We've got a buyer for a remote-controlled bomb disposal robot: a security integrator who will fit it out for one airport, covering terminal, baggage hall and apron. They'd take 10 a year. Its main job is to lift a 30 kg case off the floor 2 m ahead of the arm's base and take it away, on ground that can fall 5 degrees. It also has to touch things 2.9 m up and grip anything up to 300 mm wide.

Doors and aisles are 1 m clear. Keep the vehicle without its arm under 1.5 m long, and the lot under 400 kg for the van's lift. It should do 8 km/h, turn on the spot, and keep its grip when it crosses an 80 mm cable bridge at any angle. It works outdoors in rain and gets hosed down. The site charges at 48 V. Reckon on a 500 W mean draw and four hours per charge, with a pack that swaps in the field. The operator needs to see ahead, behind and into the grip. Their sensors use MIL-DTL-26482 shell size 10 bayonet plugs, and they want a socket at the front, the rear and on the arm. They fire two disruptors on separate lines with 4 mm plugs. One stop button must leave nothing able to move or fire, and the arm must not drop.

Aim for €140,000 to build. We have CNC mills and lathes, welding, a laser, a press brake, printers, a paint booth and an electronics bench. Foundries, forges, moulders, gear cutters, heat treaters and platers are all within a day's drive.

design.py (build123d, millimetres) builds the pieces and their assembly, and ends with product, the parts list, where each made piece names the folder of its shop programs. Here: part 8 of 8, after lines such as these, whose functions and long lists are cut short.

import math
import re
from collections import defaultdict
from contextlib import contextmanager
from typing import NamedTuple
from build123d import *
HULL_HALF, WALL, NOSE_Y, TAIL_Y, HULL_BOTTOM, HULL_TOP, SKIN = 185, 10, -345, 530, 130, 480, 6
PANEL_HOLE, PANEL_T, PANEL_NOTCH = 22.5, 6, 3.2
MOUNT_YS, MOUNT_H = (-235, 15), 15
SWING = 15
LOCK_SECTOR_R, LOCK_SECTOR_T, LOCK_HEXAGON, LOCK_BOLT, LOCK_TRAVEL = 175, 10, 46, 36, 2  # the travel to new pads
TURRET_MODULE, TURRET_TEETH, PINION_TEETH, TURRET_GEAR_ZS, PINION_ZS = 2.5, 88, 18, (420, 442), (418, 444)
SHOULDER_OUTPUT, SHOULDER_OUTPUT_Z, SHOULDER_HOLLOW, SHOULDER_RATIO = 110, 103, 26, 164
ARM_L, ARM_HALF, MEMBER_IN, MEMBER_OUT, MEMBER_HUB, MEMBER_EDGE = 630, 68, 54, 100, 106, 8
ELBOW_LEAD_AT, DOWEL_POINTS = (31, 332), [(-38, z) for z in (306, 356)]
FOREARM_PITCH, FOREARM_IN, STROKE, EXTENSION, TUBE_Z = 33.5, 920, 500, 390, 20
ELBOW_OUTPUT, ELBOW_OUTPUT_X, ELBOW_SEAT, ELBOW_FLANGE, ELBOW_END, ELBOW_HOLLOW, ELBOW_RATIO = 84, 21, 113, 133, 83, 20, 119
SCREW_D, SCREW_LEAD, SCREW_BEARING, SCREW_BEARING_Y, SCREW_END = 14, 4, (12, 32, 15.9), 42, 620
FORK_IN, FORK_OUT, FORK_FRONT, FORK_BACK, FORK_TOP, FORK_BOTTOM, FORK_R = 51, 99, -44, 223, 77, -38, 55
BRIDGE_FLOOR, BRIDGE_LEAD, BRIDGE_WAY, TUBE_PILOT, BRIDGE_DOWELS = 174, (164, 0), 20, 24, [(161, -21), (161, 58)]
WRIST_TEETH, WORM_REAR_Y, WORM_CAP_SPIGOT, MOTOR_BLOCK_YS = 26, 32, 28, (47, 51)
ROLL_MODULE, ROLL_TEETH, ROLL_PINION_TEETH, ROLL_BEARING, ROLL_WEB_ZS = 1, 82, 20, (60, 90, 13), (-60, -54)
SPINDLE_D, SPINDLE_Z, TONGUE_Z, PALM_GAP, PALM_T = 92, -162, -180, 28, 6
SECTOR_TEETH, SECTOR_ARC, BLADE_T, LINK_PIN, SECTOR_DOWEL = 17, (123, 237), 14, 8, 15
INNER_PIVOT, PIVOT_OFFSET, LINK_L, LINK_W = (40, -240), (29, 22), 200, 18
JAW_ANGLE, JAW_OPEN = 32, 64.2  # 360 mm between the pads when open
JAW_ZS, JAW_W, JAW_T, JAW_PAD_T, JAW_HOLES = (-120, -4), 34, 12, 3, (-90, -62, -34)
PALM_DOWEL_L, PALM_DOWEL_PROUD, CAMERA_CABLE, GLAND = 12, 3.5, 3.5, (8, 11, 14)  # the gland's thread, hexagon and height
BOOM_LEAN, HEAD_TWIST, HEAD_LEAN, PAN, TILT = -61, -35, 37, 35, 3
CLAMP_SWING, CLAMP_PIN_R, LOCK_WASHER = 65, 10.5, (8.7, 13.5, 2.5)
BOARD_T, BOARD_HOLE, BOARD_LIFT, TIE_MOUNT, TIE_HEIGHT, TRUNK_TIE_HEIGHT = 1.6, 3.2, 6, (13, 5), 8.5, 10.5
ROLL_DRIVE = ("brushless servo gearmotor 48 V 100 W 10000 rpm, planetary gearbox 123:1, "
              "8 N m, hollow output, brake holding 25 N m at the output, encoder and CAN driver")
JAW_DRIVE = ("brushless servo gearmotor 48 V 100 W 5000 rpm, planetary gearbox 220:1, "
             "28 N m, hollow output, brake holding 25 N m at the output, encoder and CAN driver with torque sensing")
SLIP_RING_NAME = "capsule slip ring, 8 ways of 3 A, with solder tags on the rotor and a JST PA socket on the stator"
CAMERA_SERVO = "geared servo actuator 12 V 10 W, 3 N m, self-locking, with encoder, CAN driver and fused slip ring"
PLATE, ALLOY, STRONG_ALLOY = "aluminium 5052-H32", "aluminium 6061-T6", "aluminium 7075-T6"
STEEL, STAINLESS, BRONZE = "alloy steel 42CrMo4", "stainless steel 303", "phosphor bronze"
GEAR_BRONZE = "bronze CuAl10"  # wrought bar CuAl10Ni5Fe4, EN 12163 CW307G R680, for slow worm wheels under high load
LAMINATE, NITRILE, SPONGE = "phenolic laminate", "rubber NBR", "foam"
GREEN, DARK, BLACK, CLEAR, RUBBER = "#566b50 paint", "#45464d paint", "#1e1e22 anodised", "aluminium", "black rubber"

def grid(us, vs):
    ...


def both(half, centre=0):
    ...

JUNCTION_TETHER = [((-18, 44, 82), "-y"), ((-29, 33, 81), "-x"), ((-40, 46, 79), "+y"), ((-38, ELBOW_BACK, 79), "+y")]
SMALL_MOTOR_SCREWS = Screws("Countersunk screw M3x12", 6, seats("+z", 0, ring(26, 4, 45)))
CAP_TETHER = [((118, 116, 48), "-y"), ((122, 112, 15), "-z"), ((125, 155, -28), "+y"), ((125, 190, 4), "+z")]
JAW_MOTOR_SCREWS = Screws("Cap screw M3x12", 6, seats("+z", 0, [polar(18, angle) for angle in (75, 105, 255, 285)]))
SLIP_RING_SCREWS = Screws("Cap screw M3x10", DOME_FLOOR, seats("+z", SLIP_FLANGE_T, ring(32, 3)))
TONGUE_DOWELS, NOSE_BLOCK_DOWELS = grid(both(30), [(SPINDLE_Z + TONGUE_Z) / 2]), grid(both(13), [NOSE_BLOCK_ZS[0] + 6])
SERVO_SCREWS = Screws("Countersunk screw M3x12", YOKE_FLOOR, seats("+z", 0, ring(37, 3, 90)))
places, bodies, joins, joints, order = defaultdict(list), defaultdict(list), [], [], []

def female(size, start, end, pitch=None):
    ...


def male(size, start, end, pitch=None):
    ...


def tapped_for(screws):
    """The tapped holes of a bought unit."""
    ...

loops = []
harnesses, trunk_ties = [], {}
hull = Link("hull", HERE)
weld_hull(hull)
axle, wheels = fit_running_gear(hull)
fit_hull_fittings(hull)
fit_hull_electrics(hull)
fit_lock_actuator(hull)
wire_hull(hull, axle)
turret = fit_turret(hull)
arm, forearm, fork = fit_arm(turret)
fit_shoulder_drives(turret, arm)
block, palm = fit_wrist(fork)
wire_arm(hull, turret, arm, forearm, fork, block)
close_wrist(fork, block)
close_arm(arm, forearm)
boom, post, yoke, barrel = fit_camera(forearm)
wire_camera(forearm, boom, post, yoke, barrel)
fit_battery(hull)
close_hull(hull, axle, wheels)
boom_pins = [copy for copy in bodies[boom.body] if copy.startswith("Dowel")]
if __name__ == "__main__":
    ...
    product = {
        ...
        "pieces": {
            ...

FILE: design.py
            "Dome cap": {"folder": "dome_cap", "material": ALLOY, "finish": BLACK},
            "Slip ring stator": {"bought": SLIP_RING_NAME, "grams": 25, "finish": "black plastic", "threads": tapped_for(SLIP_RING_SCREWS)},
            "Slip ring rotor": {"bought": SLIP_RING_NAME, "grams": 8, "finish": "brass"},
            "Slip ring driver": {"folder": "slip_ring_driver", "material": ALLOY, "finish": CLEAR},
            "Roll housing": {"folder": "roll_housing", "material": ALLOY, "finish": GREEN},
            "Roll bearing outer ring": {"bought": "crossed roller bearing 60x90x13", "grams": 186, "finish": "steel"},
            "Roll bearing inner ring": {"bought": "crossed roller bearing 60x90x13", "grams": 114, "finish": "steel"},
            "Pinion bush": {"bought": "wrapped plain bush 6x8x8, PTFE lined", "grams": 1, "finish": "steel"},
            "Roll seal": {"bought": "shaft seal DIN 3760 65x85x8", "grams": 25, "finish": RUBBER, "material": NITRILE},
            "Roll spindle": {"folder": "roll_spindle", "material": STRONG_ALLOY, "finish": BLACK},
            "Cable gland": {"bought": "cable gland M8 for 3 to 5 mm, nickel-plated brass, with O-ring, IP68", "grams": 7, "finish": "chrome",
                            "threads": [male(GLAND[0], 0, -6)]},
            "Roll gear": {"folder": "roll_gear", "material": STEEL, "finish": "blackened steel"},
            "Roll pinion": {"folder": "roll_pinion", "material": STEEL, "finish": "blackened steel"},
            "Roll gearmotor": {"bought": ROLL_DRIVE, "grams": 560, "finish": BLACK, "threads": tapped_for(SMALL_MOTOR_SCREWS)},
            "Roll gearmotor output": {"bought": ROLL_DRIVE, "grams": 20, "finish": "steel"},
            "Jaw gearmotor": {"bought": JAW_DRIVE, "grams": 900, "finish": BLACK, "threads": tapped_for(JAW_MOTOR_SCREWS)},
            "Jaw gearmotor output": {"bought": JAW_DRIVE, "grams": 20, "finish": "steel"},
            "Gripper worm": {"folder": "gripper_worm", "material": STEEL, "finish": "steel"},
            "Front palm plate": {"folder": "front_palm_plate", "material": STRONG_ALLOY, "finish": BLACK},
            "Rear palm plate": {"folder": "rear_palm_plate", "material": STRONG_ALLOY, "finish": BLACK},
            "Palm block": {"folder": "palm_block", "material": STRONG_ALLOY, "finish": BLACK},
            "Dowel 6x12": {"bought": "ISO2338 6x12"},
            "Left sector gear": {"folder": "left_sector_gear", "material": GEAR_BRONZE, "finish": "bronze"},
            "Right sector gear": {"folder": "right_sector_gear", "material": GEAR_BRONZE, "finish": "bronze"},
            "Inner link": {"folder": "inner_link", "material": STRONG_ALLOY, "finish": BLACK},
            "Outer link": {"folder": "outer_link", "material": STRONG_ALLOY, "finish": BLACK},
            "Finger": {"folder": "finger", "material": STEEL, "finish": "blackened steel"},
            "Jaw pad": {"folder": "jaw_pad", "material": NITRILE, "finish": RUBBER},
            "Palm pin": {"folder": "palm_pin", "material": STEEL, "finish": "zinc steel"},
            "Link pin": {"folder": "link_pin", "material": STAINLESS, "finish": "stainless steel"},
            "Pin clip": {"bought": "DIN6799 6"},
            "Dowel 8x26": {"bought": "ISO2338 8x26"},
            "Gripper camera": {"bought": "wide-angle colour camera with lamp, balanced video, 12 V 3 W, IP67", "grams": 130, "finish": BLACK},
            "Wrist encoder ring": {"bought": "magnetic encoder ring 71 x 85, self-adhesive", "grams": 10, "finish": "blackened steel"},
            "Boom foot": {"folder": "boom_foot", "material": ALLOY, "finish": BLACK},
            "Boom sleeve": {"folder": "boom_sleeve", "material": ALLOY, "finish": BLACK},
            "Wedge lock washer": {"bought": "wedge lock washer pair M8, DIN 25201", "grams": 1.5, "finish": "zinc steel"},
            "Boom tube": {"folder": "boom_tube", "material": ALLOY, "finish": BLACK},
            "Cable strap": {"bought": "hook-and-loop cable strap 20 x 200", "grams": 3, "finish": "#3a3a44 plastic", "material": "webbing"},
            "Clamp lever": {"bought": "adjustable clamping lever with M8x25 screw", "grams": 70, "finish": "stainless steel",
                            "threads": [male(8, 0, -25)]},
            "Pan post": {"folder": "pan_post", "material": ALLOY, "finish": DARK},
            "Camera servo": {"bought": CAMERA_SERVO, "grams": 130, "finish": BLACK, "threads": tapped_for(SERVO_SCREWS)},
            "Camera servo output": {"bought": CAMERA_SERVO, "grams": 40, "finish": "steel"},
            "Yoke base": {"folder": "yoke_base", "material": ALLOY, "finish": DARK},
            "Yoke lid": {"folder": "yoke_lid", "material": PLATE, "finish": DARK},
            "Yoke arm": {"folder": "yoke_arm", "material": ALLOY, "finish": DARK},
            "Yoke cover": {"folder": "yoke_cover", "material": PLATE, "finish": DARK},
            "Camera barrel": {"folder": "camera_barrel", "material": ALLOY, "finish": DARK},
            "Barrel cap": {"folder": "barrel_cap", "material": ALLOY, "finish": DARK},
            "Zoom camera": {"bought": "colour zoom camera module, balanced video, 12 V 5 W", "grams": 260, "finish": "black plastic"},
            "Camera window": {"bought": "glass window 75.7 x 3", "grams": 34, "finish": "clear", "material": "glass"},
            "Lamp pod": {"folder": "lamp_pod", "material": ALLOY, "finish": DARK},
            "Spot lamp": {"bought": "LED spot module 12 V 3 W", "grams": 15, "finish": "chrome"},
            "Power board": {"folder": "power_board", "material": "FR4", "finish": "green plastic"},
            "Main board": {"folder": "main_board", "material": "FR4", "finish": "green plastic"},
            "Firing board": {"folder": "firing_board", "material": "FR4", "finish": "green plastic"},
            "Turret board": {"folder": "turret_board", "material": "FR4", "finish": "green plastic"},
            "Junction board": {"folder": "junction_board", "material": "FR4", "finish": "green plastic"},
            "Arm board": {"folder": "arm_board", "material": "FR4", "finish": "green plastic"},
            "Board spacer": {"bought": "hexagon spacer M3 x 6, male and female", "grams": 1.3, "finish": "brass",
                             "threads": [male(3, 0, -4), female(3, BOARD_LIFT, 1)]},
            "Electronics tray": {"folder": "electronics_tray", "material": PLATE, "finish": CLEAR},

            "Tray mount": {"bought": "rubber mount 20 x 15, M6 stud and M6 socket", "grams": 14, "finish": RUBBER, "material": "rubber NR",
                           "threads": [male(6, 0, -12), female(6, MOUNT_H, MOUNT_H - 8)]},
            "Contactor": {"bought": "sealed DC contactor 60 V 100 A with precharge resistor, coil 12 V 3 W", "grams": 260,
                          "finish": "black plastic"},
            "Brake chopper": {"bought": "brake chopper (shunt regulator) with 0.7 ohm resistor, fed by the bus, cuts in at 56 V, "
                                        "80 A for 1 s, 2 kJ a stop", "grams": 550, "finish": "aluminium"},
            "Fuse block": {"bought": "fuse block 58 V with negative bus, fuses 30 A and 5 A", "grams": 120, "finish": "#a8323a plastic"},
            "Converter": {"bought": "DC-DC converter 48 V to 12 V, 120 W, common minus", "grams": 280, "finish": "aluminium"},
            "Radio": {"bought": "radio modem with CAN gateway and video encoder, four balanced inputs, 12 V 15 W", "grams": 300,
                      "finish": "aluminium"},
            "Battery": {"bought": "lithium iron phosphate battery 48 V 60 Ah with protection, thermistors, cut-off, 35 A fuse "
                                  "and fused 15 A charge port", "grams": 30000, "finish": "#30343a plastic"},
            "Battery guide": {"folder": "battery_guide", "material": PLATE, "finish": GREEN},
            "Battery rod": {"bought": "ROD M8x290"},
            "Battery clamp bar": {"folder": "battery_clamp_bar", "material": PLATE, "finish": CLEAR},
            "Wing nut": {"bought": "DIN315 M8"},
            "Stop button": {"bought": "emergency stop button 22 mm, latching, opener 12 V 10 A, IP67", "grams": 60, "finish": "red plastic",
                            "threads": [male(22, -PANEL_T, -WALL - 10, 1)]},
            "Isolator": {"bought": "rotary battery isolator switch 22 mm, 60 V 50 A, IP67", "grams": 90, "finish": "black plastic",
                         "threads": [male(22, -PANEL_T, -WALL - 10, 1)]},
            "Arming switch": {"bought": "key switch 22 mm, key free only when open, 12 V 5 A, IP67", "grams": 60,
                              "finish": "stainless steel", "threads": [male(22, -PANEL_T, -WALL - 10, 1)]},
            "Charging socket": {"bought": "charging socket 22 mm with screw cap, touch-proof, 60 V 20 A, IP67", "grams": 50,
                                "finish": "black plastic", "threads": [male(22, -PANEL_T, -WALL - 10, 1)]},
            "Panel nut": {"bought": "panel nut M22x1", "grams": 3, "finish": "black plastic", "threads": [female(22, 0, 6, 1)]},
            "Tie mount": {"bought": "adhesive cable tie mount 13 x 13", "grams": 0.5, "finish": "white plastic", "material": "PA6"},
            "Button screw M3x4": {"bought": "ISO7380 M3x4", "finish": "stainless steel"},
            "Button screw M3x6": {"bought": "ISO7380 M3x6", "finish": "stainless steel"},
            "Button screw M3x8": {"bought": "ISO7380 M3x8", "finish": "stainless steel"},
            "Button screw M4x8": {"bought": "ISO7380 M4x8", "finish": "stainless steel"},
            "Button screw M4x12": {"bought": "ISO7380 M4x12", "finish": "stainless steel"},
            "Button screw M5x8": {"bought": "ISO7380 M5x8", "finish": "stainless steel"},
            "Button screw M5x12": {"bought": "ISO7380 M5x12", "finish": "stainless steel"},
            "Button screw M5x20": {"bought": "ISO7380 M5x20", "finish": "stainless steel"},
            "Button screw M6x12": {"bought": "ISO7380 M6x12", "finish": "stainless steel"},
            "Button screw M6x16": {"bought": "ISO7380 M6x16", "finish": "stainless steel"},
            "Button screw M8x10": {"bought": "ISO7380 M8x10", "finish": "stainless steel"},
            "Button screw M8x25": {"bought": "ISO7380 M8x25", "finish": "stainless steel"},
            "Button screw M8x30": {"bought": "ISO7380 M8x30", "finish": "stainless steel"},
            "Cap screw M3x10": {"bought": "ISO4762 M3x10", "finish": "zinc steel"},
            "Cap screw M3x12": {"bought": "ISO4762 M3x12", "finish": "zinc steel"},
            "Cap screw M3x20": {"bought": "ISO4762 M3x20", "finish": "zinc steel"},
            "Cap screw M4x12": {"bought": "ISO4762 M4x12", "finish": "zinc steel"},
            "Cap screw M4x20": {"bought": "ISO4762 M4x20", "finish": "zinc steel"},
            "Cap screw M5x16": {"bought": "ISO4762 M5x16", "finish": "zinc steel"},
            "Cap screw M5x20": {"bought": "ISO4762 M5x20", "finish": "zinc steel"},
            "Cap screw M5x25": {"bought": "ISO4762 M5x25", "finish": "zinc steel"},
            "Cap screw M5x35": {"bought": "ISO4762 M5x35", "finish": "zinc steel"},
            "Cap screw M5x45": {"bought": "ISO4762 M5x45", "finish": "zinc steel"},
            "Cap screw M6x20": {"bought": "ISO4762 M6x20", "finish": "zinc steel"},
            "Cap screw M6x25": {"bought": "ISO4762 M6x25", "finish": "zinc steel"},
            "Cap screw M6x35": {"bought": "ISO4762 M6x35", "finish": "zinc steel"},
            "Cap screw M8x20": {"bought": "ISO4762 M8x20", "finish": "zinc steel"},
            "Cap screw M8x25": {"bought": "ISO4762 M8x25", "finish": "zinc steel"},
            "Cap screw M8x35": {"bought": "ISO4762 M8x35", "finish": "zinc steel"},
            "Cap screw M8x60": {"bought": "ISO4762 M8x60", "finish": "zinc steel"},
            "Cap screw M10x30": {"bought": "ISO4762 M10x30", "finish": "zinc steel"},
            "Cap screw M10x65": {"bought": "ISO4762 M10x65", "finish": "zinc steel"},
            "Cap screw M10x80": {"bought": "ISO4762 M10x80", "finish": "zinc steel"},
            "Countersunk screw M3x8": {"bought": "ISO10642 M3x8", "finish": "stainless steel"},
            "Countersunk screw M3x10": {"bought": "ISO10642 M3x10", "finish": "stainless steel"},
            "Countersunk screw M3x12": {"bought": "ISO10642 M3x12", "finish": "stainless steel"},
            "Countersunk screw M5x12": {"bought": "ISO10642 M5x12", "finish": "stainless steel"},
            "Countersunk screw M5x16": {"bought": "ISO10642 M5x16", "finish": "stainless steel"},
            "Countersunk screw M6x16": {"bought": "ISO10642 M6x16", "finish": "stainless steel"},
            "Countersunk screw M10x30": {"bought": "ISO10642 M10x30", "finish": "stainless steel"},
            "Hex bolt M8x16": {"bought": "ISO4017 M8x16", "finish": "stainless steel"},
            "Set screw M4x4": {"bought": "ISO4026 M4x4", "finish": "stainless steel"},
            "Set screw M5x8": {"bought": "ISO4026 M5x8", "finish": "stainless steel"},
            "Set screw M8x8": {"bought": "ISO4026 M8x8", "finish": "stainless steel"},
        },
        "bodies": dict(bodies),
        "joins": joins,
        "joints": joints,
        "loops": loops,
        "couples": [
            {"follows": "turret pinion", "drive": "turret", "ratio": -TURRET_TEETH / PINION_TEETH,
             "between": ["Turret pinion-1", "Turret gear-1"]},
            {"follows": "left shoulder rotor", "drive": "shoulder", "ratio": -SHOULDER_RATIO, "unit": True,
             "between": ["Shoulder reducer input-1", "Shoulder reducer output-1"]},
            {"follows": "right shoulder rotor", "drive": "shoulder", "ratio": SHOULDER_RATIO, "unit": True,
             "between": ["Shoulder reducer input-2", "Shoulder reducer output-2"]},
            {"follows": "left elbow input", "drive": "elbow", "ratio": -ELBOW_RATIO, "unit": True,
             "between": ["Elbow reducer input-1", "Elbow reducer output-1"]},
            {"follows": "cross shaft", "drive": "left elbow input", "between": ["Lower sprocket-1", "Upper sprocket-1"],
             "belt": "Elbow chain-1"},
            {"follows": "right elbow input", "drive": "cross shaft", "between": ["Upper sprocket-2", "Lower sprocket-2"],
             "belt": "Elbow chain-2"},
            {"follows": "lead screw", "drive": "telescope", "ratio": -360 / SCREW_LEAD, "unit": True,
             "between": ["Lead screw-1", "Lead screw nut-1"]},
            {"follows": "wrist worm", "drive": "wrist", "ratio": WRIST_TEETH, "between": ["Wrist worm-1", "Wrist worm wheel-1"]},
            {"follows": "roll pinion", "drive": "gripper roll", "ratio": -ROLL_TEETH / ROLL_PINION_TEETH,
             "between": ["Roll pinion-1", "Roll gear-1"]},
            {"follows": "gripper worm", "drive": "jaws", "ratio": SECTOR_TEETH, "between": ["Gripper worm-1", "Left sector gear-1"]},
            {"follows": "right inner link", "drive": "gripper worm", "ratio": 1 / SECTOR_TEETH,
             "between": ["Right sector gear-1", "Gripper worm-1"]},
        ],
        "stops": [
            {"joint": "axle swing", "at": SWING, "between": ["Left axle end-1", "Bump stop-1"]},
            {"joint": "axle swing", "at": -SWING, "between": ["Right axle end-1", "Bump stop-4"]},
            {"joint": "axle lock", "at": LOCK_TRAVEL, "between": ["Lock pad-2", "Lock sector-1"]},
            {"joint": "left rocker", "at": -SWING, "between": ["Rocker-1", "Bump stop-2"]},
            {"joint": "left rocker", "at": SWING, "between": ["Rocker-1", "Bump stop-3"]},
            {"joint": "right rocker", "at": SWING, "between": ["Rocker-2", "Bump stop-5"]},
            {"joint": "right rocker", "at": -SWING, "between": ["Rocker-2", "Bump stop-6"]},
            {"joint": "telescope", "at": -EXTENSION, "between": ["Inner tube-1", "Cage plate-1"]},
            {"joint": "telescope", "at": STROKE - EXTENSION, "between": ["Rear guide ring-2", "Front guide bush-1"]},
            *[{"joint": "boom", "at": end, "between": [boom_pins[0], "Boom foot-1"]} for end in both(CLAMP_SWING, -BOOM_LEAN)],
            *[{"joint": "head clamp", "at": end, "between": [boom_pins[1], "Pan post-1"]} for end in both(CLAMP_SWING, -HEAD_LEAN)],
        ],
        "rolls": {"along": [0, -1, 0], "wheels": [[wheel.body, f"Tyre-{k}"] for k, wheel in enumerate(wheels, 1)]},
        "drives": [
            *[{"joint": wheel.body, "by": [f"Wheel gearmotor-{k}", f"Wheel gearmotor output-{k}"], "rated": 80, "peak": 160, "speed": 750,
               "brake": True}
              for k, wheel in enumerate(wheels, 1)],
            {"joint": "axle lock", "by": ["Lock actuator-1", "Lock bolt-1"], "rated": 8000, "peak": 10000, "speed": 2},
            {"joint": "turret", "by": ["Turret gearmotor-1", "Turret gearmotor shaft-1"], "rated": 290, "peak": 480, "speed": 23,
             "brake": True},
            # Two like drives, one in each drum, share the load; the rating of both stands under the left one
            {"joint": "shoulder", "by": ["Shoulder motor stator-1", "Shoulder motor rotor-1"], "rated": 1570, "peak": 2060, "speed": 11,
             "brake": True},
            {"joint": "elbow", "by": ["Elbow gearmotor-1", "Elbow gearmotor output-1"], "rated": 900, "peak": 1220, "speed": 12,
             "brake": True},
            {"joint": "telescope", "by": ["Telescope gearmotor-1", "Telescope gearmotor output-1"], "rated": 2500, "peak": 5000,
             "speed": 33, "brake": True},
            {"joint": "wrist", "by": ["Wrist gearmotor-1", "Wrist gearmotor output-1"], "rated": 175, "peak": 260, "speed": 17,
             "brake": True},
            {"joint": "gripper roll", "by": ["Roll gearmotor-1", "Roll gearmotor output-1"], "rated": 31, "peak": 47, "speed": 120,
             "brake": True},
            # Both sectors together: 570 N on each finger.
            {"joint": "jaws", "by": ["Jaw gearmotor-1", "Jaw gearmotor output-1"], "rated": 230, "peak": 320, "speed": 8, "brake": True},
            {"joint": "camera pan", "by": ["Camera servo-1", "Camera servo output-1"], "rated": 3, "peak": 5, "speed": 45},
            {"joint": "camera tilt", "by": ["Camera servo-2", "Camera servo output-2"], "rated": 3, "peak": 5, "speed": 45},
        ],
        # Within 2.2 m of the turret's axis, with the axle locked: 30 kg ahead, 15 kg sideways and 10 kg over the tail; 50 kg close in.
        # Over the tail the hull tips about the free rockers' pivots, so at full reach the limit there is 4 kg.
        # The controller holds reach and turn to these limits, by the joints' angles and currents. One figure for all poses
        "tools": [{"on": "Finger-1", "at": palm.point(0, 0, INNER_PIVOT[1] - LINK_L * math.cos(math.radians(JAW_ANGLE)) + sum(JAW_ZS) / 2),
                   "payload_kg": 30}],
        "tolerances": {  # the dowels put both bearings of the cross shaft, of the wrist and of the gripper's worm in line
            **{name: {"features": [{"at": [x, y, z], "size": "H7", "position": 0.02} for x in xs for y, z in BRIDGE_DOWELS]}
               for name, xs in (("Drive cheek", [FORK_IN + 5]), ("Cable cheek", [-FORK_IN - 5]), ("Fork bridge", both(FORK_IN - 5)))},
            "together": [["Hull side", "Turret deck"], ["Right hull side", "Turret deck"],
                         ["Axle shaft", "Axle back"], ["Drive trunnion", "Gripper block"],
                         ["Nose plate", "Lock plate"], ["Turret floor", "Left turret cheek"], ["Turret floor", "Right turret cheek"],
                         ["Tube end", "Push tube"]],
            **{name: {"features": [{"at": [x, y, z], "size": "H7", "position": 0.02} for y in ys for x, z in points]}
               for name, ys, points in (("Roll spindle", both(PALM_GAP / 2 - 4), TONGUE_DOWELS),
                                        ("Palm block", both(PALM_GAP / 2 - 4), NOSE_BLOCK_DOWELS),
                                        *[(f"{plate} palm plate", [-PALM_GAP / 2 - 2],
                                           TONGUE_DOWELS + NOSE_BLOCK_DOWELS + grid(both(INNER_PIVOT[0]), INNER_PIVOT[1:]))
                                          for plate in ("Front", "Rear")])},
            "Side member": {"features": [{"at": [MEMBER_IN + 5, y, z], "size": "H7", "position": 0.02} for y, z in DOWEL_POINTS]},
            "Cross block": {"features": [{"at": [side * (MEMBER_IN - 5), side * y, z], "size": "H7", "position": 0.02}
                                         for side in (1, -1) for y, z in DOWEL_POINTS]},
        },
        "cables": [{"d": 1.5, "finish": "black plastic",  # the tethers of the sockets' caps
                    "through": [[link.body, link.point(*point), link.way(way)] for point, way in tether]}
                   for link, tether in ((fork, CAP_TETHER), (forearm, JUNCTION_TETHER))],
        "harnesses": harnesses,
        "order": order,
        "show": [
            {"move": {"roll": 250, "jaws": 28, "camera tilt": 10}, "seconds": 1.2},
            {"move": {"telescope": 50, "axle lock": LOCK_TRAVEL}, "seconds": 0.6},
            {"move": {"jaws": -14}, "seconds": 0.8},
            {"move": {"shoulder": -22, "elbow": -14, "wrist": 36, "telescope": -330, "camera tilt": -20}, "seconds": 1.6},
            {"move": {"turret": 65, "roll": 0, "gripper roll": 180, "wrist": -20, "camera pan": 50}, "seconds": 1.8},
        ],
        "spec": {"grams": 320000, "size": [None, 880, None], "volts": 48, "watts": 500, "run_hours": 4, "use": "vehicle, outdoor"},
    }
